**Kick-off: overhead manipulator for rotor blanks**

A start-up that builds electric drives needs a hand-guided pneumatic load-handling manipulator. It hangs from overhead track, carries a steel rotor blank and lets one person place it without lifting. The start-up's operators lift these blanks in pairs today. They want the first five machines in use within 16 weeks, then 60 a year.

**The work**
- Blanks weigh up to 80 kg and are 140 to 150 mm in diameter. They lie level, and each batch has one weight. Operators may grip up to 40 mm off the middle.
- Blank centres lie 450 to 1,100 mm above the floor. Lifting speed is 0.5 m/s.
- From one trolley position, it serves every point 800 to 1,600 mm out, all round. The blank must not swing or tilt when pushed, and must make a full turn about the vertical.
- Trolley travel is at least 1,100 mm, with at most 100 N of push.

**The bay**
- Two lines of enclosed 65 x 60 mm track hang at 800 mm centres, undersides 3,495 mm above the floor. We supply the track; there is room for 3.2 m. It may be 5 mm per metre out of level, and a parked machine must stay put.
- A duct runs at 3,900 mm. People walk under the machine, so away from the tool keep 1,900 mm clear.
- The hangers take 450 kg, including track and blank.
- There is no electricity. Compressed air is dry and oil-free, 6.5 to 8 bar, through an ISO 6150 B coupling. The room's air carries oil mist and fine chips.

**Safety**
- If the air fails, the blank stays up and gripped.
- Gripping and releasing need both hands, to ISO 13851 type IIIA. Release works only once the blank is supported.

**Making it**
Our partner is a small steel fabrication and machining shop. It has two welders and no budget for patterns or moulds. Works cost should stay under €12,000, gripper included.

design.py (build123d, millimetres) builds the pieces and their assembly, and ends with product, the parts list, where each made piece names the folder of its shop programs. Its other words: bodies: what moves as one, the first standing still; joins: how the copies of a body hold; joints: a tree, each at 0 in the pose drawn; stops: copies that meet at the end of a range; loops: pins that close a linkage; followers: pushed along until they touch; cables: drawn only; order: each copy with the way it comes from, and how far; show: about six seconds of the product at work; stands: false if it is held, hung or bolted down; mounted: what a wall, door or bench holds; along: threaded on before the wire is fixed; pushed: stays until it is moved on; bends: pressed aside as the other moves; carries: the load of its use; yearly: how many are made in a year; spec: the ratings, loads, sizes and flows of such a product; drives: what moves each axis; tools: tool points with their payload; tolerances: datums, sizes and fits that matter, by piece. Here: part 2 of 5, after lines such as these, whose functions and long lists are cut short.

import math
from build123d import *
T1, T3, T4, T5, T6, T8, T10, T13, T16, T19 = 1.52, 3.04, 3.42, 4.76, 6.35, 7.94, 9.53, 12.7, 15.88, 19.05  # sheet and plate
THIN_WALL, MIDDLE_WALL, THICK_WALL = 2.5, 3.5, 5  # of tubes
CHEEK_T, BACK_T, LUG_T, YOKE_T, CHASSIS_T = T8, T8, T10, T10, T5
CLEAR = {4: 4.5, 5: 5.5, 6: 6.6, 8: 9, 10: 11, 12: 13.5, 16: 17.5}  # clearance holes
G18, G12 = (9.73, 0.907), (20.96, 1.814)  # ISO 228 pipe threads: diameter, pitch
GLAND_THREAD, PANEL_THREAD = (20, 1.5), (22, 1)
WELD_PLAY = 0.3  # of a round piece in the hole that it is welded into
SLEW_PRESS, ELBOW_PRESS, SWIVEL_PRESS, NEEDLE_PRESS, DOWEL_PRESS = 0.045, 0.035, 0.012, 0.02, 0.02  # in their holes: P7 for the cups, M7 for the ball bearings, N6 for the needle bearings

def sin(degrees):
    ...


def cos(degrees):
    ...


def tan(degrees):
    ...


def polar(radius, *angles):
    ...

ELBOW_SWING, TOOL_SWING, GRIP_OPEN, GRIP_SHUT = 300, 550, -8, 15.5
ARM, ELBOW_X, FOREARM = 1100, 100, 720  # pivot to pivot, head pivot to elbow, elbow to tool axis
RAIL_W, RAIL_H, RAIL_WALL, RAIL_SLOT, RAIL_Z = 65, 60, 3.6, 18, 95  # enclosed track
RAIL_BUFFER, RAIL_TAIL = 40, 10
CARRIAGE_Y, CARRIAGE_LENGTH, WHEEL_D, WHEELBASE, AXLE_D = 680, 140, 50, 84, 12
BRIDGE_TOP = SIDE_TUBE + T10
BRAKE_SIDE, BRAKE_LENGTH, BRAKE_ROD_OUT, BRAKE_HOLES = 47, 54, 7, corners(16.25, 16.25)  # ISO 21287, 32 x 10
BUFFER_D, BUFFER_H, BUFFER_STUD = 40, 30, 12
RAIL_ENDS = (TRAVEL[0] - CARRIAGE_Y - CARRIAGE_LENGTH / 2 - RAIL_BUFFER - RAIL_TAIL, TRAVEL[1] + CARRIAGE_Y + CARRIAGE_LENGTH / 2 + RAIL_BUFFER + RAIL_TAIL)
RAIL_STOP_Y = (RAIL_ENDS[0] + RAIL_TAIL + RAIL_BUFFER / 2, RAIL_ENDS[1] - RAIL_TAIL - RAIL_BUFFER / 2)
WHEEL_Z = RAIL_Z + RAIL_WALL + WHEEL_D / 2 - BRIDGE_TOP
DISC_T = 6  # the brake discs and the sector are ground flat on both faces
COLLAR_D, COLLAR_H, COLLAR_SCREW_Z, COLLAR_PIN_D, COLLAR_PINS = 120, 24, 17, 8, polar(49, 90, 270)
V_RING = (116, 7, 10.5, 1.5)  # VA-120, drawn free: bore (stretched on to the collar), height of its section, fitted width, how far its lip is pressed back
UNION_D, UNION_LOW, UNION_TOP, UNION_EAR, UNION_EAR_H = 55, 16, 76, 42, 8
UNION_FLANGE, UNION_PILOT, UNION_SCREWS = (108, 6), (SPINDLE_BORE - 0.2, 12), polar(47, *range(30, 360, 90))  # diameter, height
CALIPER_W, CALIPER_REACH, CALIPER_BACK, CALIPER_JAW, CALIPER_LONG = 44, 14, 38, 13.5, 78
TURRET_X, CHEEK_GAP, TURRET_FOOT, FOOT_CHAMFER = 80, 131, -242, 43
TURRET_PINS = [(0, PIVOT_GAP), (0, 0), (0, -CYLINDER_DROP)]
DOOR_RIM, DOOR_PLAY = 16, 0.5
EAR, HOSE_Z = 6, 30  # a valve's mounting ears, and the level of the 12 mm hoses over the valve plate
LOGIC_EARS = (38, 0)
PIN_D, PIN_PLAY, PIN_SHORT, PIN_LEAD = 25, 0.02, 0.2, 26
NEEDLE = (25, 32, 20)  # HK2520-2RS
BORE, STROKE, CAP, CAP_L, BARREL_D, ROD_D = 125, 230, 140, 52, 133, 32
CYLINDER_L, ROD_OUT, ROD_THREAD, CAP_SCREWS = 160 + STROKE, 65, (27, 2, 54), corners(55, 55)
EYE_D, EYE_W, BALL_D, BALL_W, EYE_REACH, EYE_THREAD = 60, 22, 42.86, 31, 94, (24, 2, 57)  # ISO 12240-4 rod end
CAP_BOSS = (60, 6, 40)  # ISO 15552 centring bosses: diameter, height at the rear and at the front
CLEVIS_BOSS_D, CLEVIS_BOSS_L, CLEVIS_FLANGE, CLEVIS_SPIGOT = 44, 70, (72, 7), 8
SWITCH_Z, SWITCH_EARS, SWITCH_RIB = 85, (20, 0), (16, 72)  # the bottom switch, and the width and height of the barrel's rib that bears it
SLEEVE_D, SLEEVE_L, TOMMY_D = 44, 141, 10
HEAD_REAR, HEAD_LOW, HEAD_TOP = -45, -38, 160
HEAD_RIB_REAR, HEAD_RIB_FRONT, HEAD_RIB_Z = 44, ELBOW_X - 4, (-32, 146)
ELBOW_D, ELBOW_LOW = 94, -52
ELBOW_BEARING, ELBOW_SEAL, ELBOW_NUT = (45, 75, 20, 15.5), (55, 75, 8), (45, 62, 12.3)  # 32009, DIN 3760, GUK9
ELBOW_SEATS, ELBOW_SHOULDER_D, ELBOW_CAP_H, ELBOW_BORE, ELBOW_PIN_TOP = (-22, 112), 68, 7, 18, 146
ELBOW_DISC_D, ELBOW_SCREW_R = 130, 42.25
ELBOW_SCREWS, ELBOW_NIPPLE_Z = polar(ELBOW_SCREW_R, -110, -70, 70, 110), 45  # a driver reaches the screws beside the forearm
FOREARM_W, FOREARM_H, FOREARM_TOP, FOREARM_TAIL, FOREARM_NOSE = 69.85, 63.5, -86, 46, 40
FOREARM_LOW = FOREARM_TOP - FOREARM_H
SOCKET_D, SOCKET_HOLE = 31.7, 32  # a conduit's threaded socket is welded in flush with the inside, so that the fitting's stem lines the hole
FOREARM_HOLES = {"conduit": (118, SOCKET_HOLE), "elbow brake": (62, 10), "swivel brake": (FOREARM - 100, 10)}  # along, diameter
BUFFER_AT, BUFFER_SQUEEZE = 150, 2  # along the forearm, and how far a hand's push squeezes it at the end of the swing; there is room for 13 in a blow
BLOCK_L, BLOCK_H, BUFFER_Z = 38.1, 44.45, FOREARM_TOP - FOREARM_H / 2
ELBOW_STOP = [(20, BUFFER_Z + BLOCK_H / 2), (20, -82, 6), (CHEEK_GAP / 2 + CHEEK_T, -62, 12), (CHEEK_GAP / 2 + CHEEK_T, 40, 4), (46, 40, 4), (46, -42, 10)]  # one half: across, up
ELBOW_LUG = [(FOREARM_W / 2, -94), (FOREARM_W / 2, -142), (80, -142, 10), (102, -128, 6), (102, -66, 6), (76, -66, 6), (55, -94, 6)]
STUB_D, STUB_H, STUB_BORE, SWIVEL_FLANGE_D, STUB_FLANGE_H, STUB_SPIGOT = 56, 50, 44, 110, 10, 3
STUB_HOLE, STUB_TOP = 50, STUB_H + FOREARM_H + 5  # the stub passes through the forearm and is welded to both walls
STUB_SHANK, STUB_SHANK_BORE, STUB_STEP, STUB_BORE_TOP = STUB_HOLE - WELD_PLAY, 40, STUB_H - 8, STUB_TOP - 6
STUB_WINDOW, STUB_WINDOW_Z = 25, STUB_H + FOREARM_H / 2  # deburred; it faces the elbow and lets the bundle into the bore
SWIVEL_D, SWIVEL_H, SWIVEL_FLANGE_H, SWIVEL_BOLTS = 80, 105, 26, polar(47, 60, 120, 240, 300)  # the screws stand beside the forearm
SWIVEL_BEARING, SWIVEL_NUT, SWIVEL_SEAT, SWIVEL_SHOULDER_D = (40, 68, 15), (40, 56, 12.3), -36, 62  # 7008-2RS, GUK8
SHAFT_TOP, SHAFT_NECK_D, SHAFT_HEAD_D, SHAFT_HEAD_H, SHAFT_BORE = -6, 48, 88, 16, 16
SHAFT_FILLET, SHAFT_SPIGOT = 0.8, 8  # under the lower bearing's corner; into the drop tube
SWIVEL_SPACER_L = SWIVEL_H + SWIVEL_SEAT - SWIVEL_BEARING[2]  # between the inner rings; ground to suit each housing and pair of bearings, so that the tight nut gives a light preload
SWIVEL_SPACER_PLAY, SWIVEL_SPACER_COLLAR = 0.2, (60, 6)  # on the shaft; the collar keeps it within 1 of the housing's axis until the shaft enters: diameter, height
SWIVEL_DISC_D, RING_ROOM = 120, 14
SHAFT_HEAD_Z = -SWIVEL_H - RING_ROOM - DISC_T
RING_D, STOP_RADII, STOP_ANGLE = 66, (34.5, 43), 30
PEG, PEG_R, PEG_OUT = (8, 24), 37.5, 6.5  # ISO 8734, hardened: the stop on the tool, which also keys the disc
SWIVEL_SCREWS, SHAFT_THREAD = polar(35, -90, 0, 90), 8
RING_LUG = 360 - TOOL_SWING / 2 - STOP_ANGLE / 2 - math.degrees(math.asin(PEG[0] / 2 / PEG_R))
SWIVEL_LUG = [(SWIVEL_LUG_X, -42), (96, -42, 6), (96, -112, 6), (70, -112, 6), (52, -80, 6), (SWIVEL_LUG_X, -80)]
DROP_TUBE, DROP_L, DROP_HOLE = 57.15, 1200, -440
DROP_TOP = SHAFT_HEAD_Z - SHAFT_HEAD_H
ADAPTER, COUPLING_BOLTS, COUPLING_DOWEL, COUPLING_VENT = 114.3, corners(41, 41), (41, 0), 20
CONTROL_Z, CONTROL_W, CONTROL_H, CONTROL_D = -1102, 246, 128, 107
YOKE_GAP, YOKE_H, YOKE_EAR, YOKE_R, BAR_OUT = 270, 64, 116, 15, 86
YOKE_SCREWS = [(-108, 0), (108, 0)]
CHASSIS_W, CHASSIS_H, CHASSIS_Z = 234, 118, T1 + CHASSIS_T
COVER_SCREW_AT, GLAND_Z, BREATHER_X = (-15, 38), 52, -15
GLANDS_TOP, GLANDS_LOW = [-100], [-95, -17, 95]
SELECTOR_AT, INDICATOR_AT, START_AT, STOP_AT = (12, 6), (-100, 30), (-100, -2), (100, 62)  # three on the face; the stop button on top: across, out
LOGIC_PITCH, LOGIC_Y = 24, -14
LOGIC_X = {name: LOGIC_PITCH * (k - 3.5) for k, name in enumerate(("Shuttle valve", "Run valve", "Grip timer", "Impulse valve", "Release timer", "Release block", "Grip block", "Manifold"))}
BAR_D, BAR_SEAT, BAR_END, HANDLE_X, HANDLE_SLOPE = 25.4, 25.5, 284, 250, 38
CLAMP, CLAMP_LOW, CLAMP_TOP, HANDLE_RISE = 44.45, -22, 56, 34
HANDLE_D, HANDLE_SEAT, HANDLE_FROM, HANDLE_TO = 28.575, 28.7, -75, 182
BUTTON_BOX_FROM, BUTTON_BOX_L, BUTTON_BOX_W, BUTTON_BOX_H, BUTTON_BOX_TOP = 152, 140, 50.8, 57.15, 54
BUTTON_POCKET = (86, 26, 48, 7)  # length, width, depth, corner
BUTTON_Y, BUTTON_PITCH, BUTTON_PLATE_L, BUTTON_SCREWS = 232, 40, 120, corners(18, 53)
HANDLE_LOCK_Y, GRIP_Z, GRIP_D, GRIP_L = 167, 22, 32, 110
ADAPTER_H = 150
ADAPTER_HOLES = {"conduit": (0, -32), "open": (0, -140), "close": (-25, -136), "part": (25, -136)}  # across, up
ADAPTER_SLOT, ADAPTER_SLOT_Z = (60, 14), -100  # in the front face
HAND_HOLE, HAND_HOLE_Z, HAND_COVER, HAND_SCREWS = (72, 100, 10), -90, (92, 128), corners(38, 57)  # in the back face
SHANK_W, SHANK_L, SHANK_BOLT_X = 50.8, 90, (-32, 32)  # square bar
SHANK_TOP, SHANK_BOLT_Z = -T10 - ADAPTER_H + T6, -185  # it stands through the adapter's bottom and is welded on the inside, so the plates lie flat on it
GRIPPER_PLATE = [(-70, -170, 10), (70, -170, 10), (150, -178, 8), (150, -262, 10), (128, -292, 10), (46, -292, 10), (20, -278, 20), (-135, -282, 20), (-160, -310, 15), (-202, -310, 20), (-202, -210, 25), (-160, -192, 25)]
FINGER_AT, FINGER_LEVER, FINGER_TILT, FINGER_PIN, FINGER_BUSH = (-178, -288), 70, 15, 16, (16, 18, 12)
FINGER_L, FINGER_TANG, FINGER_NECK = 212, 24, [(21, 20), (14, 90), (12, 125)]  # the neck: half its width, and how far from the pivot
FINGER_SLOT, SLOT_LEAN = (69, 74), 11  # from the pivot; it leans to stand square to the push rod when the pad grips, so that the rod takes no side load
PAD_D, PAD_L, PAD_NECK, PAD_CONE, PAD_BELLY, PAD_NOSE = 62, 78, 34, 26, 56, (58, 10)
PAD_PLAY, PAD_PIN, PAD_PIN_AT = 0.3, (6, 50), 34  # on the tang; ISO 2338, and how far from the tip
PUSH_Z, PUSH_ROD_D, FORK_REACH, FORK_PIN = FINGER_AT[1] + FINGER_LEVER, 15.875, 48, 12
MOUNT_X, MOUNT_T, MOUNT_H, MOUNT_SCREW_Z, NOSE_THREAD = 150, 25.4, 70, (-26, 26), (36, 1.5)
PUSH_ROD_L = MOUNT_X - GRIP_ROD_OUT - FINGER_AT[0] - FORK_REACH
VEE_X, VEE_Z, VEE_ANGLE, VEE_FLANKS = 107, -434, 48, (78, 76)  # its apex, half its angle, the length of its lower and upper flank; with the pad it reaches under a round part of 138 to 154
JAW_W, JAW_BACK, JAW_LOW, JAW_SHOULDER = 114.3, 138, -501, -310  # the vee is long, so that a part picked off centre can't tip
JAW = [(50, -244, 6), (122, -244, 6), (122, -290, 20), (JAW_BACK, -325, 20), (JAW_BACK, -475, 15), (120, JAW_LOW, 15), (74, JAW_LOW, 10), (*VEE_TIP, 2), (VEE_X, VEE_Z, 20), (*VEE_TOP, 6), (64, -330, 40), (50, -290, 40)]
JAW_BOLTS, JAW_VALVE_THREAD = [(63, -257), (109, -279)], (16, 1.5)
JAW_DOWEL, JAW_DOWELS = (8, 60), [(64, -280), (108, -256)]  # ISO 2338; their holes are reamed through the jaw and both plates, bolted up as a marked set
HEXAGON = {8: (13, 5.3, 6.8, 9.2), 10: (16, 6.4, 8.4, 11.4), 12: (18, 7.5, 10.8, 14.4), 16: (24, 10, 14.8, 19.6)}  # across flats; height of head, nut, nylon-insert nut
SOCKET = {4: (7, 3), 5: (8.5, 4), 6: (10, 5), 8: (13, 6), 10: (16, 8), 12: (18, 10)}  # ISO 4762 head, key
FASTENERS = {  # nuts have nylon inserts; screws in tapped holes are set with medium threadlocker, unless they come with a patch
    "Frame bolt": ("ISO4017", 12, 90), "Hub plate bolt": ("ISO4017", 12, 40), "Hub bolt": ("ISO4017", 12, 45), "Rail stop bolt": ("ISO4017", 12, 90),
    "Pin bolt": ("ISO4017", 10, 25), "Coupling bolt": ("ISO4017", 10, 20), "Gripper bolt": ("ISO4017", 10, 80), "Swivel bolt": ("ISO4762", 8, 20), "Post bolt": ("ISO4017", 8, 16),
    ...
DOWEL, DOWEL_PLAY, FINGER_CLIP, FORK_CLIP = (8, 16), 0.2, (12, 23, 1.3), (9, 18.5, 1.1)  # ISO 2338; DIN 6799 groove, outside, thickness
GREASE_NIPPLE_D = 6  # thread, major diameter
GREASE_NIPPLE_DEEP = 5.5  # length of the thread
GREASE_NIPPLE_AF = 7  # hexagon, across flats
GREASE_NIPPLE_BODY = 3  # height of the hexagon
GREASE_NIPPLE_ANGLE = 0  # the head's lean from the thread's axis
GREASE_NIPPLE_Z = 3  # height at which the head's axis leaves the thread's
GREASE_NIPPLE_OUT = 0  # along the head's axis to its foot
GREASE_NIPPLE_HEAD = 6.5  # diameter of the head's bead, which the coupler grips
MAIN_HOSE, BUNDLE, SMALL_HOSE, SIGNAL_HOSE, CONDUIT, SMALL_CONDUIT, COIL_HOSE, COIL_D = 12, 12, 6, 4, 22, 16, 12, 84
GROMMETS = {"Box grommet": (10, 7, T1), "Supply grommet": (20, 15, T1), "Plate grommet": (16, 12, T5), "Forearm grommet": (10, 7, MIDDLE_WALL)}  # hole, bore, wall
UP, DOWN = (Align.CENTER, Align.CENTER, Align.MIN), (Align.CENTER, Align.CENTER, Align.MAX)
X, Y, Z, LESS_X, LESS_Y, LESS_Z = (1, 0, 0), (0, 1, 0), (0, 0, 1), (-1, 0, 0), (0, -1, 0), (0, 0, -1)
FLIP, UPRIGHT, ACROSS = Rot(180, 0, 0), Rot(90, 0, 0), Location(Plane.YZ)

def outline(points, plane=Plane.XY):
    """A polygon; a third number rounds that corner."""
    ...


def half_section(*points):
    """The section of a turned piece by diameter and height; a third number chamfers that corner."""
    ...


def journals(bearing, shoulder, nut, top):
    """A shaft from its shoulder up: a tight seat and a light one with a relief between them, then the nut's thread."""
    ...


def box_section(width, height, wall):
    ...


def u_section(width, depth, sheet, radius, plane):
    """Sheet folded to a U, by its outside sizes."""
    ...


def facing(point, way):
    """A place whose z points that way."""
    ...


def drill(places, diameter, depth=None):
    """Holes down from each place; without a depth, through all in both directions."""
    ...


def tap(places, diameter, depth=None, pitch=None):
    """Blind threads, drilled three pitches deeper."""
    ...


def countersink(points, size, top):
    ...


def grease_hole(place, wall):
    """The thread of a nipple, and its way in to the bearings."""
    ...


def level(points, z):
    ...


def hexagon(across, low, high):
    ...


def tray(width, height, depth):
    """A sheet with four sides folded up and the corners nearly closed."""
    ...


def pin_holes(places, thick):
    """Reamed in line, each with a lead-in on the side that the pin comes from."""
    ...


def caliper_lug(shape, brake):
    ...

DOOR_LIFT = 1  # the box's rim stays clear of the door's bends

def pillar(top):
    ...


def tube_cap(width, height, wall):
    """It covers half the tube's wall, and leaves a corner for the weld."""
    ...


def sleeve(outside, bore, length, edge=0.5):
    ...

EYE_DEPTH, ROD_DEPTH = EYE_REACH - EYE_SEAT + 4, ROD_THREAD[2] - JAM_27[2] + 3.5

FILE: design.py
def make_clevis_boss():
    (flange, thick), top = CLEVIS_FLANGE, CLEVIS_BOSS_L + CLEVIS_SPIGOT
    with BuildPart() as boss:
        revolve(half_section((0, 0), (CLEVIS_BOSS_D, 0, 1), (CLEVIS_BOSS_D, CLEVIS_BOSS_L - thick, 3), (flange, CLEVIS_BOSS_L - thick, 0.5), (flange, CLEVIS_BOSS_L, 0.5), (CAP_BOSS[0], CLEVIS_BOSS_L), (CAP_BOSS[0], top, 1), (0, top)), Axis.Z)
        tap([FLIP], EYE_THREAD[0], EYE_DEPTH, EYE_THREAD[1])
    return boss.part


def make_rod_sleeve():
    with BuildPart() as part:
        revolve(half_section((0, 0), (SLEEVE_D, 0, 1.5), (SLEEVE_D, SLEEVE_L, 1.5), (0, SLEEVE_L)), Axis.Z)
        tap([FLIP], ROD_THREAD[0], ROD_DEPTH, ROD_THREAD[1])
        tap([(0, 0, SLEEVE_L)], EYE_THREAD[0], EYE_DEPTH, EYE_THREAD[1])
        drill([facing((0, 0, SLEEVE_L / 2), (1, 0, 0))], TOMMY_D)  # for a tommy bar
    return part.part


# ================================================================ head, elbow and forearm
def make_head_cheek():
    with BuildPart() as cheek:
        extrude(outline([(HEAD_REAR, HEAD_LOW, 36), (ELBOW_X, HEAD_LOW, 6), (ELBOW_X, HEAD_TOP, 12), (HEAD_REAR, HEAD_TOP, 22)]), CHEEK_T)
        pin_holes(TURRET_PINS[:2], CHEEK_T)
    return cheek.part


def make_head_rib():
    with BuildPart() as rib:
        extrude(outline([(HEAD_RIB_REAR, -CHEEK_GAP / 2), (HEAD_RIB_FRONT, -CHEEK_GAP / 2), (HEAD_RIB_FRONT, CHEEK_GAP / 2), (HEAD_RIB_REAR, CHEEK_GAP / 2)]), T8)
        drill([(ELBOW_X, 0)], ELBOW_D + 0.1)
    return rib.part


def make_head_web():  # between the ribs; it takes the forearm's roll from the housing into a cheek in shear
    inner, low, high = math.sqrt((ELBOW_D / 2) ** 2 - (ELBOW_X - HEAD_RIB_FRONT) ** 2), HEAD_RIB_Z[0] + T8, HEAD_RIB_Z[1]
    with BuildPart() as web:
        extrude(outline([(inner, low), (CHEEK_GAP / 2, low), (CHEEK_GAP / 2, high), (inner, high)]), T8)
    return web.part


def make_elbow_housing():
    seat = ELBOW_BEARING[1] - ELBOW_PRESS
    with BuildPart() as housing:
        revolve(half_section((seat, ELBOW_LOW, 0.5), (ELBOW_D, ELBOW_LOW, 0.5), (ELBOW_D, HEAD_TOP, 2), (seat, HEAD_TOP, 1), (seat, ELBOW_SEATS[1]), (ELBOW_SHOULDER_D, ELBOW_SEATS[1]), (ELBOW_SHOULDER_D, ELBOW_SEATS[0]), (seat, ELBOW_SEATS[0])), Axis.Z)
        tap([Pos(x, y, ELBOW_LOW) * FLIP for x, y in ELBOW_SCREWS], 5)
        grease_hole(facing((0, -ELBOW_D / 2, ELBOW_NIPPLE_Z), LESS_Y), (ELBOW_D - ELBOW_SHOULDER_D) / 2)
    return housing.part


def make_elbow_disc():
    with BuildPart() as disc:
        Cylinder(ELBOW_DISC_D / 2, DISC_T, align=UP)
        drill([(0, 0)], ELBOW_SEAL[0] + 4)
        countersink(ELBOW_SCREWS, 5, DISC_T)
    return disc.part


ELBOW_PIN_LOW, ELBOW_BORE_TOP, ELBOW_SHOULDER = FOREARM_LOW - 6, FOREARM_TOP - 20, ELBOW_SEATS[0] - ELBOW_BEARING[2]
ELBOW_SHANK = 44.8  # in the forearm's 45 mm holes


def make_elbow_spindle():
    collar = ELBOW_SEAL[0]
    with BuildPart() as spindle:
        revolve(half_section((ELBOW_BORE, ELBOW_PIN_LOW, 0.5), (ELBOW_SHANK, ELBOW_PIN_LOW, 1), (ELBOW_SHANK, FOREARM_TOP), (collar, FOREARM_TOP, 0.5), (collar, ELBOW_SHOULDER, 1), *journals(ELBOW_BEARING, ELBOW_SHOULDER, ELBOW_SEATS[1] + ELBOW_BEARING[2], ELBOW_PIN_TOP), (0, ELBOW_PIN_TOP), (0, ELBOW_BORE_TOP), (ELBOW_BORE, ELBOW_BORE_TOP)), Axis.Z)
    return spindle.part


def make_forearm_tube():
    with BuildPart() as tube:
        extrude(Pos(0, 0, -FOREARM_TAIL) * box_section(FOREARM_W, FOREARM_H, MIDDLE_WALL), FOREARM_TAIL + FOREARM + FOREARM_NOSE)
        drill([facing((0, 0, 0), (0, 1, 0))], ELBOW_BEARING[0])
        drill([facing((0, 0, FOREARM), Y)], STUB_HOLE)
        for along, diameter in FOREARM_HOLES.values():
            drill([facing((0, -FOREARM_H / 2, along), (0, -1, 0))], diameter, MIDDLE_WALL)
    return tube.part


def make_forearm_cap():
    return tube_cap(FOREARM_W, FOREARM_H, MIDDLE_WALL)


def make_conduit_socket():
    with BuildPart() as socket:
        Cylinder(SOCKET_D / 2, T10, align=UP)
        drill([(0, 0)], GLAND_THREAD[0])
    return socket.part


def make_elbow_stop():  # a stirrup on the rear edges of the head's cheeks, under the lower link
    with BuildPart() as stop:
        extrude(outline(ELBOW_STOP + [(-p[0], *p[1:]) for p in ELBOW_STOP[::-1]]), T13)
    return stop.part


ELBOW_SPARE, BUFFER_OFF = 180 - ELBOW_SWING / 2, FOREARM_W / 2 + BUFFER_H - BUFFER_SQUEEZE
BLOCK_BACK = BUFFER_AT * cos(ELBOW_SPARE) + BUFFER_OFF * sin(ELBOW_SPARE)
BLOCK_HALF = BUFFER_AT * sin(ELBOW_SPARE) - BUFFER_OFF * cos(ELBOW_SPARE)
BLOCK_FLANKS = [((0, s * BLOCK_HALF, 0), (sin(ELBOW_SPARE), s * cos(ELBOW_SPARE), 0)) for s in (-1, 1)]


def make_elbow_block():  # each flank bears a rubber buffer, which lies flat on the forearm's side at one end of the swing
    side = [(x, BLOCK_HALF - x * tan(ELBOW_SPARE)) for x in (-BLOCK_L / 2, BLOCK_L / 2)]
    with BuildPart() as block:
        extrude(outline(side + [(x, -y) for x, y in side[::-1]]), BLOCK_H / 2, both=True)
        tap([facing(*flank) for flank in BLOCK_FLANKS], 8)
    return block.part


def make_elbow_brake_lug():
    return caliper_lug(ELBOW_LUG, "elbow")


# ================================================================ tool swivel
def make_swivel_stub():
    spigot = SWIVEL_BEARING[1] - 0.1
    with BuildPart() as stub:
        revolve(half_section((STUB_BORE, -STUB_SPIGOT, 0.5), (spigot, -STUB_SPIGOT, 0.5), (spigot, 0), (SWIVEL_FLANGE_D, 0, 0.5), (SWIVEL_FLANGE_D, STUB_FLANGE_H, 0.5), (STUB_D, STUB_FLANGE_H, 2), (STUB_D, STUB_H, 0.5),
                             (STUB_SHANK, STUB_H), (STUB_SHANK, STUB_TOP, 1), (0, STUB_TOP), (0, STUB_BORE_TOP), (STUB_SHANK_BORE, STUB_BORE_TOP), (STUB_SHANK_BORE, STUB_STEP, 1), (STUB_BORE, STUB_STEP)), Axis.Z)
        drill(level(SWIVEL_BOLTS, STUB_FLANGE_H), CLEAR[8], STUB_FLANGE_H)
        drill([facing((-STUB_SHANK / 2, 0, STUB_WINDOW_Z), LESS_X)], STUB_WINDOW, STUB_SHANK / 2)
    return stub.part


def make_swivel_housing():
    seat, low = SWIVEL_BEARING[1] - SWIVEL_PRESS, SWIVEL_BEARING[2] - SWIVEL_H
    with BuildPart() as housing:
        revolve(half_section((seat, 0, 1), (SWIVEL_FLANGE_D, 0, 0.5), (SWIVEL_FLANGE_D, -SWIVEL_FLANGE_H, 2), (SWIVEL_D, -SWIVEL_FLANGE_H), (SWIVEL_D, -SWIVEL_H, 0.5), (seat, -SWIVEL_H, 0.5), (seat, low), (SWIVEL_SHOULDER_D, low), (SWIVEL_SHOULDER_D, SWIVEL_SEAT), (seat, SWIVEL_SEAT)), Axis.Z)
        tap(level(SWIVEL_BOLTS, 0), 8)
    return housing.part


def make_swivel_brake_lug():
    return caliper_lug(SWIVEL_LUG, "swivel")


def make_swivel_shaft():  # stronger in bending than the drop tube that is welded round its spigot
    spigot, low = DROP_TUBE - 2 * THIN_WALL - WELD_PLAY, DROP_TOP - SHAFT_SPIGOT
    with BuildPart() as shaft:
        revolve(half_section((SHAFT_BORE, low, 1.5), (spigot, low, 1), (spigot, DROP_TOP), (SHAFT_HEAD_D, DROP_TOP, 0.5), (SHAFT_HEAD_D, SHAFT_HEAD_Z, 0.5), (SHAFT_NECK_D, SHAFT_HEAD_Z), (SHAFT_NECK_D, -SWIVEL_H, 0.5),
                             *journals(SWIVEL_BEARING, -SWIVEL_H, SWIVEL_SEAT + SWIVEL_BEARING[2], SHAFT_TOP), (SHAFT_BORE, SHAFT_TOP, 1.5)), Axis.Z)
        fillet(shaft.edges().filter_by(GeomType.CIRCLE).filter_by_position(Axis.Z, -SWIVEL_H - 0.1, -SWIVEL_H + 0.1).sort_by(SortBy.RADIUS)[0], SHAFT_FILLET)
        tap(level(SWIVEL_SCREWS, SHAFT_HEAD_Z), 5, SHAFT_THREAD)
        drill([(-PEG_R, 0, SHAFT_HEAD_Z)], PEG[0] - DOWEL_PRESS, SHAFT_HEAD_H)
    return shaft.part


def make_swivel_spacer():  # it carries the press force, and then the nut's, from the upper inner ring to the lower one, past the balls
    bore, (collar, high) = SWIVEL_BEARING[0] + SWIVEL_SPACER_PLAY, SWIVEL_SPACER_COLLAR
    low, top = (SWIVEL_SPACER_L - high) / 2, (SWIVEL_SPACER_L + high) / 2
    with BuildPart() as spacer:
        revolve(half_section((bore, 0, 1), (SHAFT_NECK_D, 0, 0.3), (SHAFT_NECK_D, low), (collar, low, 1), (collar, top, 1), (SHAFT_NECK_D, top), (SHAFT_NECK_D, SWIVEL_SPACER_L, 0.3), (bore, SWIVEL_SPACER_L, 1)), Axis.Z)
    return spacer.part


def make_swivel_disc():
    with BuildPart() as disc:
        Cylinder(SWIVEL_DISC_D / 2, DISC_T, align=UP)
        drill([(0, 0)], SHAFT_NECK_D + 1)
        drill([(-PEG_R, 0)], PEG[0] + DOWEL_PLAY)
        countersink(SWIVEL_SCREWS, 5, DISC_T)
    return disc.part


def make_swivel_stop():
    with BuildPart() as stop:
        with BuildSketch():
            Circle(STOP_RADII[1])
            Circle(STOP_RADII[0], mode=Mode.SUBTRACT)
            Polygon((0, 0), *polar(2 * STOP_RADII[1], -STOP_ANGLE / 2, STOP_ANGLE / 2), align=None, mode=Mode.INTERSECT)
        extrude(amount=T6)
    return stop.part


def make_stop_ring():  # floats between a peg on the tool and a stop on the housing, so the tool turns one and a half times
    with BuildPart() as ring:
        with BuildSketch():
            Circle(STOP_RADII[1])
            Polygon((0, 0), *polar(2 * STOP_RADII[1], -RING_LUG / 2, RING_LUG / 2), align=None, mode=Mode.INTERSECT)
            Circle(RING_D / 2)
            Circle(SHAFT_NECK_D / 2 + 0.3, mode=Mode.SUBTRACT)
        extrude(amount=T13)
    return ring.part


# ================================================================ drop tube, controls and handles
def make_drop_tube():
    with BuildPart() as tube:
        extrude(box_section(DROP_TUBE, DROP_TUBE, THIN_WALL), -DROP_L)
        drill([facing((-DROP_TUBE / 2, 0, DROP_HOLE), (-1, 0, 0))], SOCKET_HOLE, THIN_WALL)
    return tube.part


def coupling_plate(bolt_hole, dowel_hole):
    with BuildPart() as plate:
        with BuildSketch():
            RectangleRounded(ADAPTER, ADAPTER, 2 * THICK_WALL)
        extrude(amount=T10)
        drill(COUPLING_BOLTS, bolt_hole)
        drill([COUPLING_DOWEL], dowel_hole)
        drill([(0, 0)], COUPLING_VENT)
    return plate.part


def make_tool_flange():
    return coupling_plate(CLEAR[10], DOWEL[0] + DOWEL_PLAY)


def make_handle_yoke():
    width = YOKE_GAP + 2 * YOKE_T
    with BuildPart() as yoke:
        extrude(u_section(width, YOKE_EAR, YOKE_T, YOKE_R, Plane.XZ), YOKE_H / 2, both=True)
        extrude(outline([(-YOKE_H / 2, 0), (YOKE_H / 2, 0), (YOKE_H / 2, YOKE_EAR, 28), (-YOKE_H / 2, YOKE_EAR, 28)], Plane.YZ), width, both=True, mode=Mode.INTERSECT)
        drill([facing((0, 0, BAR_OUT), (1, 0, 0))], BAR_D + WELD_PLAY)
        drill(YOKE_SCREWS, 6)
    return yoke.part


def make_handle_bar():
    with BuildPart() as bar:
        with BuildSketch(Plane.XY.offset(YOKE_GAP / 2)):
            Circle(BAR_D / 2)
        extrude(amount=BAR_END - YOKE_GAP / 2)
        drill([facing((0, 0, HANDLE_X), (0, 1, 0))], 10)
    return bar.part


def make_handle_clamp():
    with BuildPart() as clamp:
        with Locations((0, 0, CLAMP_LOW)):
            Box(CLAMP, CLAMP, CLAMP_TOP - CLAMP_LOW, align=UP)
        drill([facing((0, 0, 0), (1, 0, 0))], BAR_SEAT)
        drill([facing((0, 0, HANDLE_RISE), (0, 1, 0))], HANDLE_SEAT)
        drill([Pos(0, 0, CLAMP_LOW) * FLIP], CLEAR[10], -CLAMP_LOW)
    return clamp.part


def make_handle_arm():
    with BuildPart() as arm:
        with BuildSketch(Plane.XY.offset(HANDLE_FROM)):
            Circle(HANDLE_D / 2)
            Circle(HANDLE_D / 2 - THICK_WALL, mode=Mode.SUBTRACT)
        extrude(amount=HANDLE_TO - HANDLE_FROM)
        drill([facing((0, -HANDLE_D / 2, HANDLE_LOCK_Y), (0, -1, 0))], 5, HANDLE_D / 2)
    return arm.part


BUTTON_BOX_LOW = BUTTON_BOX_TOP - BUTTON_BOX_H


def make_button_box():
    length, width, depth, corner = BUTTON_POCKET
    with BuildPart() as box:
        with Locations((0, BUTTON_BOX_FROM + BUTTON_BOX_L / 2, BUTTON_BOX_TOP)):
            Box(BUTTON_BOX_W, BUTTON_BOX_L, BUTTON_BOX_H, align=DOWN)
        with BuildSketch(Plane.XY.offset(BUTTON_BOX_TOP)):
            with Locations((0, BUTTON_Y)):
                RectangleRounded(width, length, corner)
        extrude(amount=-depth, mode=Mode.SUBTRACT)
        drill([facing((0, BUTTON_BOX_FROM, HANDLE_RISE), (0, -1, 0))], HANDLE_SEAT, BUTTON_Y - length / 2 + corner - BUTTON_BOX_FROM)
        drill([Pos(0, HANDLE_LOCK_Y, BUTTON_BOX_LOW) * FLIP], CLEAR[5], HANDLE_RISE - BUTTON_BOX_LOW)
        drill([facing((0, BUTTON_Y, GRIP_Z), (1, 0, 0))], 10)
        tap([(x, BUTTON_Y + y, BUTTON_BOX_TOP) for x, y in BUTTON_SCREWS], 4)
    return box.part


def make_button_plate():
    with BuildPart() as plate:
        with BuildSketch():
            RectangleRounded(BUTTON_BOX_W, BUTTON_PLATE_L, 4)
        extrude(amount=T5)
        drill([(0, s * BUTTON_PITCH / 2) for s in (-1, 1)], PANEL_THREAD[0])
        drill(BUTTON_SCREWS, CLEAR[4])
    return plate.part


LOGIC_SCREWS = [(x, LOGIC_Y + s * LOGIC_EARS[0]) for x in LOGIC_X.values() for s in (-1, 1)]


def make_control_box():
    with BuildPart() as box:
        tray(CONTROL_W, CONTROL_H, CONTROL_D)
        drill(level(YOKE_SCREWS, T1), CLEAR[6], T1)
        for side, places in ((1, [*GLANDS_TOP, BREATHER_X]), (-1, GLANDS_LOW)):
            drill([facing((x, side * CONTROL_H / 2, GLAND_Z), (0, side, 0)) for x in places], GLAND_THREAD[0] + 0.5, T1)
        drill([facing((STOP_AT[0], CONTROL_H / 2, STOP_AT[1]), Y)], PANEL_THREAD[0] + 0.5, T1)
    return box.part


def make_control_chassis():
    with BuildPart() as chassis:
        with BuildSketch():
            RectangleRounded(CHASSIS_W, CHASSIS_H, 8)
        extrude(amount=CHASSIS_T)
        drill(YOKE_SCREWS, CLEAR[6])
        drill(LOGIC_SCREWS, 4)
        with Locations(Pos(*COVER_SCREW_AT, 0) * FLIP):
            CounterSinkHole(CLEAR[6] / 2, 1.12 * 6, counter_sink_angle=90)
    return chassis.part


def make_cover_pillar():
    return pillar(CONTROL_D + DOOR_LIFT - CHASSIS_Z)


def make_control_cover():
    """Its face lies on z = 0, and y points down."""
    with BuildPart() as cover:
        tray(CONTROL_W + 2 * (T1 + DOOR_PLAY), CONTROL_H + 2 * (T1 + DOOR_PLAY), DOOR_RIM)
        drill([(x, -y) for x, y in (SELECTOR_AT, INDICATOR_AT, START_AT)], PANEL_THREAD[0] + 0.5)
        drill([(COVER_SCREW_AT[0], -COVER_SCREW_AT[1])], CLEAR[6])
    return cover.part


# ================================================================ gripper
def make_adapter_top():
    return coupling_plate(10, DOWEL[0] - DOWEL_PRESS)


ADAPTER_PORTS = {name: ((u, -ADAPTER / 2, z), (0, -1, 0)) if name in ("conduit", "open") else ((ADAPTER / 2, u, z), (1, 0, 0)) for name, (u, z) in ADAPTER_HOLES.items()}


def make_adapter_tube():
    with BuildPart() as tube:
        extrude(Pos(0, 0, -T10) * box_section(ADAPTER, ADAPTER, THICK_WALL), -ADAPTER_H)
        for name, port in ADAPTER_PORTS.items():
            drill([facing(*port)], GLAND_THREAD[0] if name == "conduit" else G18[0], THICK_WALL)
        with BuildSketch(Plane.XZ.offset(ADAPTER / 2)):
            with Locations((0, ADAPTER_SLOT_Z)):
                SlotOverall(*ADAPTER_SLOT)
        extrude(amount=-THICK_WALL, mode=Mode.SUBTRACT)
        with BuildSketch(Plane.XZ.offset(-ADAPTER / 2)):  # a hand reaches the three tube sockets through it
            with Locations((0, HAND_HOLE_Z)):
                RectangleRounded(*HAND_HOLE)
        extrude(amount=THICK_WALL, mode=Mode.SUBTRACT)
        drill([facing((x, ADAPTER / 2, HAND_HOLE_Z + z), Y) for x, z in HAND_SCREWS], 4, THICK_WALL)
    return tube.part


def make_adapter_cover():
    with BuildPart() as cover:
        with BuildSketch():
            RectangleRounded(*HAND_COVER, 6)
        extrude(amount=T1)
        drill(HAND_SCREWS, CLEAR[4])
    return cover.part


def make_adapter_bottom():
    with BuildPart() as plate:
        with BuildSketch():
            RectangleRounded(ADAPTER, ADAPTER, 2 * THICK_WALL)
            Rectangle(SHANK_L + WELD_PLAY, SHANK_W + WELD_PLAY, mode=Mode.SUBTRACT)
        extrude(amount=T6)
    return plate.part


SHANK_Z = SHANK_TOP - SHANK_W / 2


def make_tool_shank():
    with BuildPart() as shank:
        Box(SHANK_W, SHANK_W, SHANK_L)
        drill([facing((0, SHANK_BOLT_Z - SHANK_Z, x), (1, 0, 0)) for x in SHANK_BOLT_X], CLEAR[10])
    return shank.part


MOUNT_SCREWS = [(MOUNT_X - MOUNT_T / 2, PUSH_Z + z) for z in MOUNT_SCREW_Z]
GRIPPER_BOLTS = [(x, SHANK_BOLT_Z) for x in SHANK_BOLT_X] + JAW_BOLTS


def make_gripper_plate():
    with BuildPart() as plate:
        extrude(outline(GRIPPER_PLATE), T6)
        drill(GRIPPER_BOLTS, CLEAR[10])
        drill(MOUNT_SCREWS, CLEAR[8])
        drill([FINGER_AT], FINGER_PIN)
        drill(JAW_DOWELS, JAW_DOWEL[0] + DOWEL_PRESS)
    return plate.part


def make_cylinder_mount():
    with BuildPart() as mount:
        Box(MOUNT_T, SHANK_W, MOUNT_H)
        drill([facing((0, 0, 0), (1, 0, 0))], NOSE_THREAD[0])
        tap([facing((0, s * SHANK_W / 2, z), (0, s, 0)) for s in (-1, 1) for z in MOUNT_SCREW_Z], 8)
    return mount.part


JAW_TAP = 24


def make_fixed_jaw():
    """Its middle lies on z = 0; the neck goes between the plates."""
    port = [facing((JAW_BACK, VEE_Z, 0), (1, 0, 0))]
    with BuildPart() as jaw:
        extrude(outline(JAW), JAW_W / 2, both=True)
        with Locations(*[(0, JAW_SHOULDER, s * (SHANK_W + JAW_W) / 4) for s in (-1, 1)]):
            Box(2 * JAW_BACK, -JAW_SHOULDER, (JAW_W - SHANK_W) / 2, align=(Align.CENTER, Align.MIN, Align.CENTER), mode=Mode.SUBTRACT)
        drill(JAW_BOLTS, CLEAR[10])
        drill(JAW_DOWELS, JAW_DOWEL[0] - DOWEL_PRESS)
        drill(port, JAW_VALVE_THREAD[0] - JAW_VALVE_THREAD[1], JAW_BACK)
        drill(port, JAW_VALVE_THREAD[0], JAW_TAP)
    return jaw.part


def make_push_rod():
    with BuildPart() as rod:
        Cylinder(PUSH_ROD_D / 2, PUSH_ROD_L, align=UP)
        tap([(0, 0, PUSH_ROD_L), FLIP], 10)
    return rod.part


def down_finger(across, along):
    return across * cos(FINGER_TILT) + along * sin(FINGER_TILT), across * sin(FINGER_TILT) - along * cos(FINGER_TILT)


def push_stroke(angle):
    """How far the push rod moves out while the finger shuts by that angle."""
    return FINGER_LEVER * (sin(angle - SLOT_LEAN) + sin(SLOT_LEAN)) / cos(angle - SLOT_LEAN)


def make_finger_lever():
    """The finger in one piece, tapered to an even stress, with a slot for the push rod and a tail to open it by hand."""
    front, back = ([(*down_finger(s * half, along), 60) for half, along in FINGER_NECK] + [down_finger(s * FINGER_TANG / 2, FINGER_L)] for s in (1, -1))
    tail = [(-18.5, -14, 8), (-62, -7, 30), (-92, -13, 30), (-121, -30, 3), (-126, -21, 3), (-95, 0, 40), (-62, 9, 40), (-20, 20, 8)]
    top, middle = FINGER_SLOT[1] + 18, sum(FINGER_SLOT) / 2 - FINGER_LEVER
    with BuildPart() as lever:
        extrude(outline([(-18, top, 17), (18, top, 17), *front, *back[:0:-1], *tail]), T13)
        with BuildSketch():
            with Locations((middle * sin(SLOT_LEAN), FINGER_LEVER + middle * cos(SLOT_LEAN))):
                SlotCenterToCenter(FINGER_SLOT[1] - FINGER_SLOT[0], FORK_PIN + 0.3, rotation=90 - SLOT_LEAN)
        extrude(amount=T13, mode=Mode.SUBTRACT)
        drill([(0, 0)], FINGER_BUSH[1])
        drill([down_finger(0, FINGER_L - PAD_PIN_AT)], PAD_PIN[0] - DOWEL_PRESS)
    return lever.part


FINGER_PLAY = 0.4  # each side, for a lever of plate as rolled
FINGER_SPACER_D, FINGER_SPACER_L = 25, (SHANK_W - T13) / 2 - FINGER_PLAY


def make_finger_spacer():
    return sleeve(FINGER_SPACER_D, FINGER_PIN + 0.2, FINGER_SPACER_L)

def make_finger_pad():
    nose, long = PAD_NOSE
    with BuildPart() as pad:
        revolve(half_section((0, 0), (PAD_NECK, 0), (PAD_D - 6, PAD_CONE), (PAD_D, PAD_BELLY), (PAD_D, PAD_L - long), (nose, PAD_L, 1.5), (0, PAD_L)), Axis.Z)
        Box(FINGER_TANG + PAD_PLAY, T13 + PAD_PLAY, PAD_L, align=UP, mode=Mode.SUBTRACT)
        drill([facing((0, 0, PAD_L - PAD_PIN_AT), Y)], PAD_PIN[0] + DOWEL_PLAY / 2)
    return pad.part


# ================================================================ standard parts
def hex_bolt(size, length):
    across, head = HEXAGON[size][:2]
    with BuildPart() as bolt:
        hexagon(across, 0, head)
        Cylinder(size / 2, length, align=DOWN)
    return bolt.part


def key_socket(across, top, depth):
    with BuildSketch(Plane.XY.offset(top)) as shape:
        RegularPolygon(across / 2, 6, major_radius=False)
    extrude(shape.sketch, -depth, mode=Mode.SUBTRACT)


def cap_screw(size, length):
    head, key = SOCKET[size]
    with BuildPart() as screw:
        revolve(half_section((0, -length), (size, -length), (size, 0), (head, 0), (head, size, size / 10), (0, size)), Axis.Z)
        key_socket(key, size, 0.55 * size)
    return screw.part


def button_screw(size, length):
    head, high = 1.9 * size, 0.55 * size
    with BuildPart() as screw:
        revolve(half_section((0, -length), (size, -length), (size, 0), (head, 0), (head, 0.2 * high), (0.8 * head, 0.6 * high), (0.4 * head, high), (0, high)), Axis.Z)
        key_socket(0.6 * size, high, 0.6 * high)
    return screw.part


def countersunk_screw(size, length):
    with BuildPart() as screw:
        revolve(half_section((0, -length), (size, -length), (size, -0.62 * size), (2.24 * size, 0), (0, 0)), Axis.Z)
        key_socket(SOCKET[size][1] - 1, 0, 0.44 * size)
    return screw.part


def set_screw(size, length):
    with BuildPart() as screw:
        revolve(half_section((0, -length), (size, -length, 0.6), (size, 0), (0, 0)), Axis.Z)
        key_socket(size / 2, 0, 0.39 * length)
    return screw.part


def lock_nut(size):
    across, _, high, top = HEXAGON[size]
    with BuildPart() as nut:
        hexagon(across, 0, high)
        revolve(half_section((0, high), (0.94 * across, high), (0.8 * across, top), (0, top)), Axis.Z)
        drill([(0, 0)], size)
    return nut.part


def make_fastener(name):
    standard, *size = FASTENERS[name]
    return {"ISO4017": hex_bolt, "ISO4762": cap_screw, "ISO7380": button_screw, "ISO10642": countersunk_screw, "ISO4026": set_screw, "ISO7040": lock_nut}[standard](*size)


def make_thin_nut(size, across, high):
    with BuildPart() as nut:
        hexagon(across, 0, high)
        drill([(0, 0)], size)
    return nut.part


def make_bearing_nut(size, outside, high):  # DIN 981
    with BuildPart() as nut:
        revolve(half_section((size, 0), (outside, 0, 2), (outside, high, 0.5), (size, high)), Axis.Z)
        with PolarLocations(outside / 2, 4):
            Box(5, 0.09 * outside, high, align=UP, mode=Mode.SUBTRACT)
    return nut.part


def make_dowel(diameter, length):
    with BuildPart() as dowel:
        revolve(half_section((0, 0), (diameter, 0, diameter / 10), (diameter, length, diameter / 10), (0, length)), Axis.Z)
    return dowel.part


def make_grease_nipple_nipple():
    lean = math.radians(GREASE_NIPPLE_ANGLE)
    along = (math.sin(lean), 0, math.cos(lean))
    with BuildPart() as nipple:
        Cylinder(GREASE_NIPPLE_D / 2, GREASE_NIPPLE_DEEP, align=(Align.CENTER, Align.CENTER, Align.MAX))
        chamfer(nipple.edges().group_by(Axis.Z)[0], 0.6)
        with BuildSketch():
            RegularPolygon(GREASE_NIPPLE_AF / 2, 6, major_radius=False, rotation=30)  # a flat faces +x
        extrude(amount=GREASE_NIPPLE_BODY)
        with BuildSketch(Plane(origin=(0, 0, GREASE_NIPPLE_Z), x_dir=(along[2], 0, -along[0]), z_dir=(0, -1, 0))):  # half the head
            f = GREASE_NIPPLE_OUT
            Polygon((0, 0), (3, 0), (3, f), (2.45, f + 1.4), (2.45, f + 2.8), (GREASE_NIPPLE_HEAD / 2, f + 3.8), (GREASE_NIPPLE_HEAD / 2, f + 4.9), (1.6, f + 7.5), (0, f + 7.5), align=None)
        revolve(axis=Axis((0, 0, GREASE_NIPPLE_Z), along))
        with Locations(Plane(origin=(0, 0, GREASE_NIPPLE_Z), x_dir=(along[2], 0, -along[0]), z_dir=along).offset(GREASE_NIPPLE_OUT + 7.5)):
            Cylinder(1, 1, mode=Mode.SUBTRACT)
            with Locations((0, 0, -0.9)):
                Sphere(0.9)  # the ball that closes it
        with Locations((0, 0, -GREASE_NIPPLE_DEEP)):
            Cylinder(1.25, GREASE_NIPPLE_DEEP + GREASE_NIPPLE_Z, align=(Align.CENTER, Align.CENTER, Align.MIN), mode=Mode.SUBTRACT)
    return nipple.part


def make_e_clip(groove, outside, thick):
    with BuildPart() as clip:
        with BuildSketch():
            Circle(outside / 2)
            Circle(groove / 2, mode=Mode.SUBTRACT)
            Rectangle(outside, 0.86 * groove, align=(Align.MIN, Align.CENTER), mode=Mode.SUBTRACT)
        extrude(amount=thick)
    return clip.part


def make_clevis_pin(diameter, grip, clip):
    groove, low, high = clip[0], -grip - clip[2] - 0.25, -grip - 0.2
    shank = diameter - 0.05
    with BuildPart() as part:
        revolve(half_section((0, low - 3), (shank, low - 3, 1), (shank, low), (groove, low), (groove, high), (shank, high), (shank, 0), (1.5 * diameter, 0), (1.5 * diameter, 4, 1), (0, 4)), Axis.Z)
    return part.part


def make_grommet(name):
    hole, bore, wall = GROMMETS[name]
    with BuildPart() as grommet:
        revolve(half_section((bore, 2, 0.4), (hole + 4, 2, 0.7), (hole + 4, 0), (hole, 0), (hole, -wall), (hole + 2, -wall), (hole - 1, -wall - 2.5), (bore, -wall - 2.5)), Axis.Z)
    return grommet.part


def make_rubber_buffer():
    with BuildPart() as buffer:
        revolve(half_section((0, -BUFFER_STUD), (8, -BUFFER_STUD, 0.6), (8, 0), (BUFFER_D, 0), (BUFFER_D, BUFFER_H, 2), (0, BUFFER_H)), Axis.Z)
    return buffer.part


# ================================================================ bearings and seals
def raceway(bearing):
    """A taper roller bearing's outer raceway: its diameter at the cup's back and at its face."""
    bore, outside, _, cup = bearing
    return outside - 0.36 * (outside - bore), outside - 0.36 * (outside - bore) + 2 * cup * tan(14)


def make_taper_cup(bearing):
    _, outside, _, cup = bearing
    back, face = raceway(bearing)
    with BuildPart() as ring:
        revolve(half_section((back, 0), (outside, 0, 1), (outside, cup), (face, cup)), Axis.Z)
    return ring.part


def make_taper_cone(bearing):
    """The inner ring with its rollers and cage."""
    bore, outside, wide, cup = bearing
    back, face = raceway(bearing)
    roller, rib = 0.22 * (outside - bore), bore + 0.5 * (outside - bore)
    middle = (back + face) / 4 - roller / 2 / cos(14) - 0.03
    with BuildPart() as ring:
        revolve(half_section((bore, 0, 0.5), (back - 1.6 * roller, 0), (face - 1.6 * roller, cup), (rib, cup + 1.5), (rib, wide), (bore, wide, 1)), Axis.Z)
        with Locations(*[Rot(0, 0, a) * Pos(middle, 0, cup / 2 + 1) * Rot(0, 14, 0) * Pos(1 * sin(14) * cos(14), 0, 0) for a in range(0, 360, 18)]):
            Cylinder(roller / 2, 0.8 * cup)
    return ring.part


def make_ball_bearing_ring(outer):
    bore, outside, wide = SWIVEL_BEARING
    inside, out, corner = (outside - 0.62 * (outside - bore), outside, 0.3) if outer else (bore, outside - 0.62 * (outside - bore) - 0.1, 1)
    with BuildPart() as ring:
        revolve(half_section((inside, 0, corner), (out, 0, 0.3), (out, wide, 0.3), (inside, wide, corner)), Axis.Z)
        if outer:  # the two seals lie below the faces
            drill([(0, 0, wide), FLIP], SWIVEL_SHOULDER_D - 1, 0.6)
    return ring.part


def make_needle_cup():
    bore, outside, wide = NEEDLE
    with BuildPart() as cup:
        revolve(half_section((bore + 1, 0), (outside, 0, 0.6), (outside, wide, 0.6), (bore + 1, wide), (bore + 1, wide - 1), (outside - 2, wide - 1), (outside - 2, 1), (bore + 1, 1)), Axis.Z)
    return cup.part


def make_needle_cage():
    bore, outside, wide = NEEDLE
    needle = (outside - bore) / 2 - 1
    with BuildPart() as cage:
        revolve(half_section((bore + 1.5, 1.1), (bore + 3.7, 1.1), (bore + 3.7, wide - 1.1), (bore + 1.5, wide - 1.1)), Axis.Z)
        with Locations((0, 0, wide / 2)), PolarLocations((bore + needle) / 2, 26):
            Cylinder(needle / 2 - 0.01, wide - 3.6)
    return cage.part


def make_shaft_seal(shaft, outside, wide):  # DIN 3760 A; the open side is up
    with BuildPart() as seal:
        revolve(half_section((shaft + 3, 0), (outside, 0, 0.6), (outside, wide, 0.6), (outside - 5, wide), (outside - 5, 2.5), (shaft + 6, 2.5), (shaft + 6, wide - 0.5), (shaft + 4, wide - 0.5), (shaft, 0.72 * wide), (shaft + 3, 2.5)), Axis.Z)
    return seal.part


def make_v_ring():
    """Its lip runs on z = 0."""
    bore, high, wide, pressed = V_RING
    outside = COLLAR_D + 2 * high
    with BuildPart() as ring:
        revolve(half_section((bore, 3.5), (outside - 3, -pressed), (outside, -pressed), (COLLAR_D + 5, 4.5), (outside, 4.5), (outside - 4, wide), (bore, wide)), Axis.Z)
    return ring.part


def make_end_cap():
    outside = ELBOW_BEARING[1]
    with BuildPart() as cap:
        revolve(half_section((outside - 6, 0), (outside, 0, 0.6), (outside, ELBOW_CAP_H, 0.6), (0, ELBOW_CAP_H), (0, ELBOW_CAP_H - 2), (outside - 6, ELBOW_CAP_H - 2)), Axis.Z)
    return cap.part


def make_finger_bush():
    return sleeve(FINGER_BUSH[1], FINGER_BUSH[0], FINGER_BUSH[2], 0.3)


def make_rod_end_body():
    thread, _, long = EYE_THREAD
    with BuildPart() as body:
        with Locations(UPRIGHT):
            Cylinder(EYE_D / 2, EYE_W)
        fillet(body.edges().filter_by(GeomType.CIRCLE), 3)
        revolve(half_section((0, -EYE_REACH), (thread, -EYE_REACH, 1.5), (thread, long - EYE_REACH), (thread + 3, -EYE_D / 2 - 2), (thread + 3, -26), (0, -26)), Axis.Z)
        Sphere(BALL_D / 2 + 0.03, mode=Mode.SUBTRACT)
    return body.part


def make_rod_end_ball():
    with BuildPart() as ball:
        Sphere(BALL_D / 2)
        Box(BALL_D, BALL_W, BALL_D, mode=Mode.INTERSECT)
        drill([UPRIGHT], PIN_D)
    return ball.part


# ================================================================ track
def make_rail():
    """Enclosed track, along z."""
    with BuildPart() as rail:
        with BuildSketch(Plane.XY.offset(RAIL_ENDS[0])):
            RectangleRounded(RAIL_W, RAIL_H, RAIL_WALL + 1)
            RectangleRounded(RAIL_W - 2 * RAIL_WALL, RAIL_H - 2 * RAIL_WALL, 1, mode=Mode.SUBTRACT)
            with Locations((0, -RAIL_H / 2)):
                Rectangle(RAIL_SLOT, 4 * RAIL_WALL, mode=Mode.SUBTRACT)
        extrude(amount=RAIL_ENDS[1] - RAIL_ENDS[0])
        drill([facing((0, 0, y), X) for y in RAIL_STOP_Y], CLEAR[12])
    return rail.part


def make_rail_buffer():
    with BuildPart() as buffer:
        with BuildSketch():
            RectangleRounded(RAIL_W - 2 * RAIL_WALL - 0.4, RAIL_H - 2 * RAIL_WALL - 0.4, 4)
        extrude(amount=RAIL_BUFFER / 2, both=True)
        drill([ACROSS], 12.2)
    return buffer.part


CARRIAGE_STUD, CARRIAGE_PLATE, WHEEL_W = 32, 12, 16
AXLES = [(0, s * WHEELBASE / 2, WHEEL_Z) for s in (-1, 1)]


def make_carriage(guided):
    """Without guide rollers it floats 2.9 each way across its track."""
    under, ceiling = RAIL_Z - BRIDGE_TOP, RAIL_Z + RAIL_H - RAIL_WALL - BRIDGE_TOP
    with BuildPart() as body:
        revolve(half_section((0, -CARRIAGE_STUD), (16, -CARRIAGE_STUD, 1), (16, 0), (36, 0), (36, 12, 1), (0, 12)), Axis.Z)
        extrude(outline([(-40, 10, 4), (40, 10, 4), (CARRIAGE_LENGTH / 2, under, 4), (CARRIAGE_LENGTH / 2, ceiling - 6, 6), (-CARRIAGE_LENGTH / 2, ceiling - 6, 6), (-CARRIAGE_LENGTH / 2, under, 4)], Plane.YZ), CARRIAGE_PLATE / 2, both=True)
        if guided:
            with Locations(*[(0, s * (CARRIAGE_LENGTH / 2 - 12), under + 2) for s in (-1, 1)]):  # guide rollers in the slot
                Cylinder(RAIL_SLOT / 2 - 0.3, 8)
        with Locations(Pos(0, 0, ceiling - 12.3) * ACROSS):  # reaction roller under the track's roof
            Cylinder(12, 30)
        with Locations((0, 0, under + RAIL_WALL + 7)):  # anti-drop lug
            Box(44, 20, 8)
        drill([facing(axle, X) for axle in AXLES], AXLE_D + 0.1)
    return body.part


def make_wheelset():
    inner, outer = RAIL_SLOT / 2 + 1, RAIL_SLOT / 2 + 1 + WHEEL_W
    with BuildPart() as wheels:
        revolve(half_section((0, -outer), (WHEEL_D, -outer, 1.5), (WHEEL_D, -inner, 1), (AXLE_D + 6, -inner), (AXLE_D + 6, -CARRIAGE_PLATE / 2 - 0.1), (AXLE_D, -CARRIAGE_PLATE / 2 - 0.1),
                             (AXLE_D, CARRIAGE_PLATE / 2 + 0.1), (AXLE_D + 6, CARRIAGE_PLATE / 2 + 0.1), (AXLE_D + 6, inner), (WHEEL_D, inner, 1), (WHEEL_D, outer, 1.5), (0, outer)), Axis.Z)
    return wheels.part


# ================================================================ cylinders and brakes
LOGIC = {  # the sockets of the logic valves; a branch is the second mouth of a twin fitting
    "Selector valve": ("empty", "loaded", "out", "set", "reset"),
    "Minimum pressure valve": ("in", "out"),
    "Brake manifold": ("in", "slew", "trolley", "lift", "pilot"),
    "Shuttle valve": ("start", "out", "hold"),
    "Run valve": ("in", "branch", "out", "pilot"),
    "Manifold": ("left grip", "left release", "in", "hold", "right grip", "right release", "run"),
    "Grip block": ("left", "right", "out"),
    "Release block": ("left", "right", "out"),
    "Grip timer": ("in", "out"),
    "Release timer": ("in", "out"),
    "Impulse valve": ("grip", "release", "reset", "branch", "close", "open", "in"),
}
BUNDLE_LINES = ("permit", "set", "run", "supply", "reset", "unload")
SENSOR_H, FUSE_L = 28, 46
PORTS = {  # push-in sockets of the bought parts: mouth, way out, tube
    "Shut-off valve": {"in": ((25, 0, 26), X, COIL_HOSE), "out": ((0, 0, -16), LESS_Z, MAIN_HOSE)},
    "Union body": {"supply": ((UNION_D / 2 + 9, 0, 58), X, MAIN_HOSE), "brake": ((UNION_D / 2 + 9, 0, 32), X, SIGNAL_HOSE)},
    "Union rotor": {"supply": ((0, 7, -UNION_PILOT[1] - 9), LESS_Z, MAIN_HOSE), "brake": ((0, -12, -UNION_PILOT[1] - 9), LESS_Z, SIGNAL_HOSE)},
    "Brake cylinder": {"in": ((0, -BRAKE_SIDE / 2 - 9, 44), LESS_Y, SIGNAL_HOSE)},
    "Caliper": {"end": ((12, 0, -CALIPER_LONG - 9), LESS_Z, SIGNAL_HOSE), "side": ((-2, CALIPER_W / 2 + 9, -45), Y, SIGNAL_HOSE)},
    "Filter regulator": {"in": ((35, 0, HOSE_Z), X, MAIN_HOSE), "out": ((-35, 0, HOSE_Z), LESS_X, MAIN_HOSE)},
    "Non-return valve": {"in": ((0, 35, HOSE_Z), Y, MAIN_HOSE), "out": ((0, -35, HOSE_Z), LESS_Y, MAIN_HOSE)},
    "Reservoir": {"in": ((-47, 39, HOSE_Z), Y, MAIN_HOSE), "out": ((67, 0, HOSE_Z), X, MAIN_HOSE), **{k: ((16 * k - 16, 0, 78), Z, SIGNAL_HOSE) for k in range(3)}},
    "Precision regulator": {"in": ((-16, -12, 48), Z, SIGNAL_HOSE), "out": ((16, 12, 48), Z, SIGNAL_HOSE)},
    **{name: {port: ((14 * (k // 2) - 7 * ((len(ports) - 1) // 2), 11 * (k % 2) - 5.5, 38), Z, SIGNAL_HOSE) for k, port in enumerate(ports)} for name, ports in LOGIC.items()},
    "Relay": {"in": ((0, -39, HOSE_Z), LESS_Y, MAIN_HOSE), "out": ((0, 39, HOSE_Z), Y, MAIN_HOSE), "exhaust": ((-10, -39, 48), LESS_Y, 10), "vent": ((33, -7, HOSE_Z), X, SMALL_HOSE),
              "pilot": ((0, 0, 78), Z, SIGNAL_HOSE)},
    "Set-down valve": {"in": ((0, -27, HOSE_Z), LESS_Y, MAIN_HOSE), "out": ((29, 0, HOSE_Z), X, MAIN_HOSE), "pilot": ((-12, 8, 58), Z, SIGNAL_HOSE), "branch": ((-12, -4, 58), Z, SIGNAL_HOSE)},
    "Tube connector": {"bundle": ((0, 0, -9), LESS_Z, BUNDLE), **{name: ((*polar(14, 60 * k)[0], 38), Z, SIGNAL_HOSE) for k, name in enumerate(BUNDLE_LINES)}},
    "Bulkhead elbow": {"in": ((0, 0, -11), LESS_Z, MAIN_HOSE)},
    "Vent valve": {"in": ((0, 0, -11), LESS_Z, SMALL_HOSE)},
    "Silencer": {"in": ((0, 0, -11), LESS_Z, 10)},
    "Sensing valve": {"in": ((-30, 22, SENSOR_H / 2), Y, SIGNAL_HOSE), "out": ((-49, 0, SENSOR_H / 2), LESS_X, SIGNAL_HOSE)},
    "Blocking valve": {"pilot": ((0, 25, 17), Y, SIGNAL_HOSE)},
    "Air fuse": {"in": ((0, 0, FUSE_L + 9), Z, MAIN_HOSE)},
    "Bottom switch": {"in": ((6, 17, 16), Y, SIGNAL_HOSE), "out": ((-6, -17, 16), LESS_Y, SIGNAL_HOSE)},
    "Quick exhaust valve": {"in": ((7, 0, 30), Z, SIGNAL_HOSE), "out": ((-7, 0, 30), Z, SIGNAL_HOSE)},
    "Push-in elbow": {"in": ((0, 0, -6), LESS_Z, SIGNAL_HOSE), "out": ((21, 0, 14), X, SIGNAL_HOSE)},
    "Banjo": {"stem": ((0, 0, -6), LESS_Z, SIGNAL_HOSE), "side": ((21, 0, 14), X, SIGNAL_HOSE), "top": ((0, 0, 33), Z, SIGNAL_HOSE)},
    "Part valve": {"in": ((-4.6, 0, 22), Z, SIGNAL_HOSE), "out": ((4.6, 0, 22), Z, SIGNAL_HOSE)},
    "Panel valve": {"in": ((-5, 0, -26), LESS_Z, SIGNAL_HOSE), "out": ((5, 0, -26), LESS_Z, SIGNAL_HOSE)},
}
PISTON_H, PORT_Z, PORT_DEPTH, AIRWAY = 50, 26, 14, 12
PISTON_LOW = (CYLINDER_L - STROKE - PISTON_H) / 2
SWITCH_SCREWS, SWITCH_THREAD = [(0, SWITCH_RIB[1], SWITCH_Z + s * SWITCH_EARS[0]) for s in (-1, 1)], 6


def make_cylinder_barrel():
    """The rear face lies on z = 0."""
    boss, rear, front = CAP_BOSS
    with BuildPart() as barrel:
        Cylinder(BARREL_D / 2, CYLINDER_L, align=UP)
        with BuildSketch(Plane.XY, Plane.XY.offset(CYLINDER_L - CAP_L)):
            Rectangle(CAP, CAP)
            fillet(vertices(), 14)
        extrude(amount=CAP_L)
        Cylinder(boss / 2, rear, align=DOWN)
        with Locations((0, 0, CYLINDER_L)):
            Cylinder(boss / 2, front, align=UP)
        with Locations((0, SWITCH_RIB[1], CYLINDER_L / 2)):
            Box(SWITCH_RIB[0], SWITCH_RIB[1] - BORE / 2, CYLINDER_L - 2 * CAP_L, align=(Align.CENTER, Align.MAX, Align.CENTER))
        drill([facing(point, Y) for point in SWITCH_SCREWS], 4, SWITCH_THREAD)
        drill([(0, 0, CYLINDER_L - PISTON_LOW)], BORE, CYLINDER_L - 2 * PISTON_LOW)
        drill([(0, 0, CYLINDER_L + front)], ROD_D + 0.1, front + PISTON_LOW)
        drill([Pos(x, y, 0) * FLIP for x, y in CAP_SCREWS] + level(CAP_SCREWS, CYLINDER_L), 12, 20)
        drill([facing((0, -CAP / 2, z), LESS_Y) for z in (PORT_Z, CYLINDER_L - PORT_Z)], G12[0], PORT_DEPTH)
        drill([facing((0, -CAP / 2, z), LESS_Y) for z in (PORT_Z, CYLINDER_L - PORT_Z)], AIRWAY, CAP / 2 - ROD_D + AIRWAY / 2)
        drill([(0, -ROD_D, CYLINDER_L - PORT_Z)], AIRWAY, CYLINDER_L - 2 * PORT_Z)
    return barrel.part


def make_cylinder_rod():
    """The piston's back lies on z = 0."""
    shoulder, (thread, _, long) = CYLINDER_L + ROD_OUT - PISTON_LOW, ROD_THREAD
    with BuildPart() as rod:
        revolve(half_section((0, 0), (BORE - 0.2, 0, 2), (BORE - 0.2, PISTON_H, 2), (ROD_D, PISTON_H), (ROD_D, shoulder, 1), (thread, shoulder), (thread, shoulder + long, 1.5), (0, shoulder + long)), Axis.Z)
    return rod.part


BRAKE_ROD_D, BRAKE_PISTON = 12, (32, 18, 8)  # bore, piston's place and height
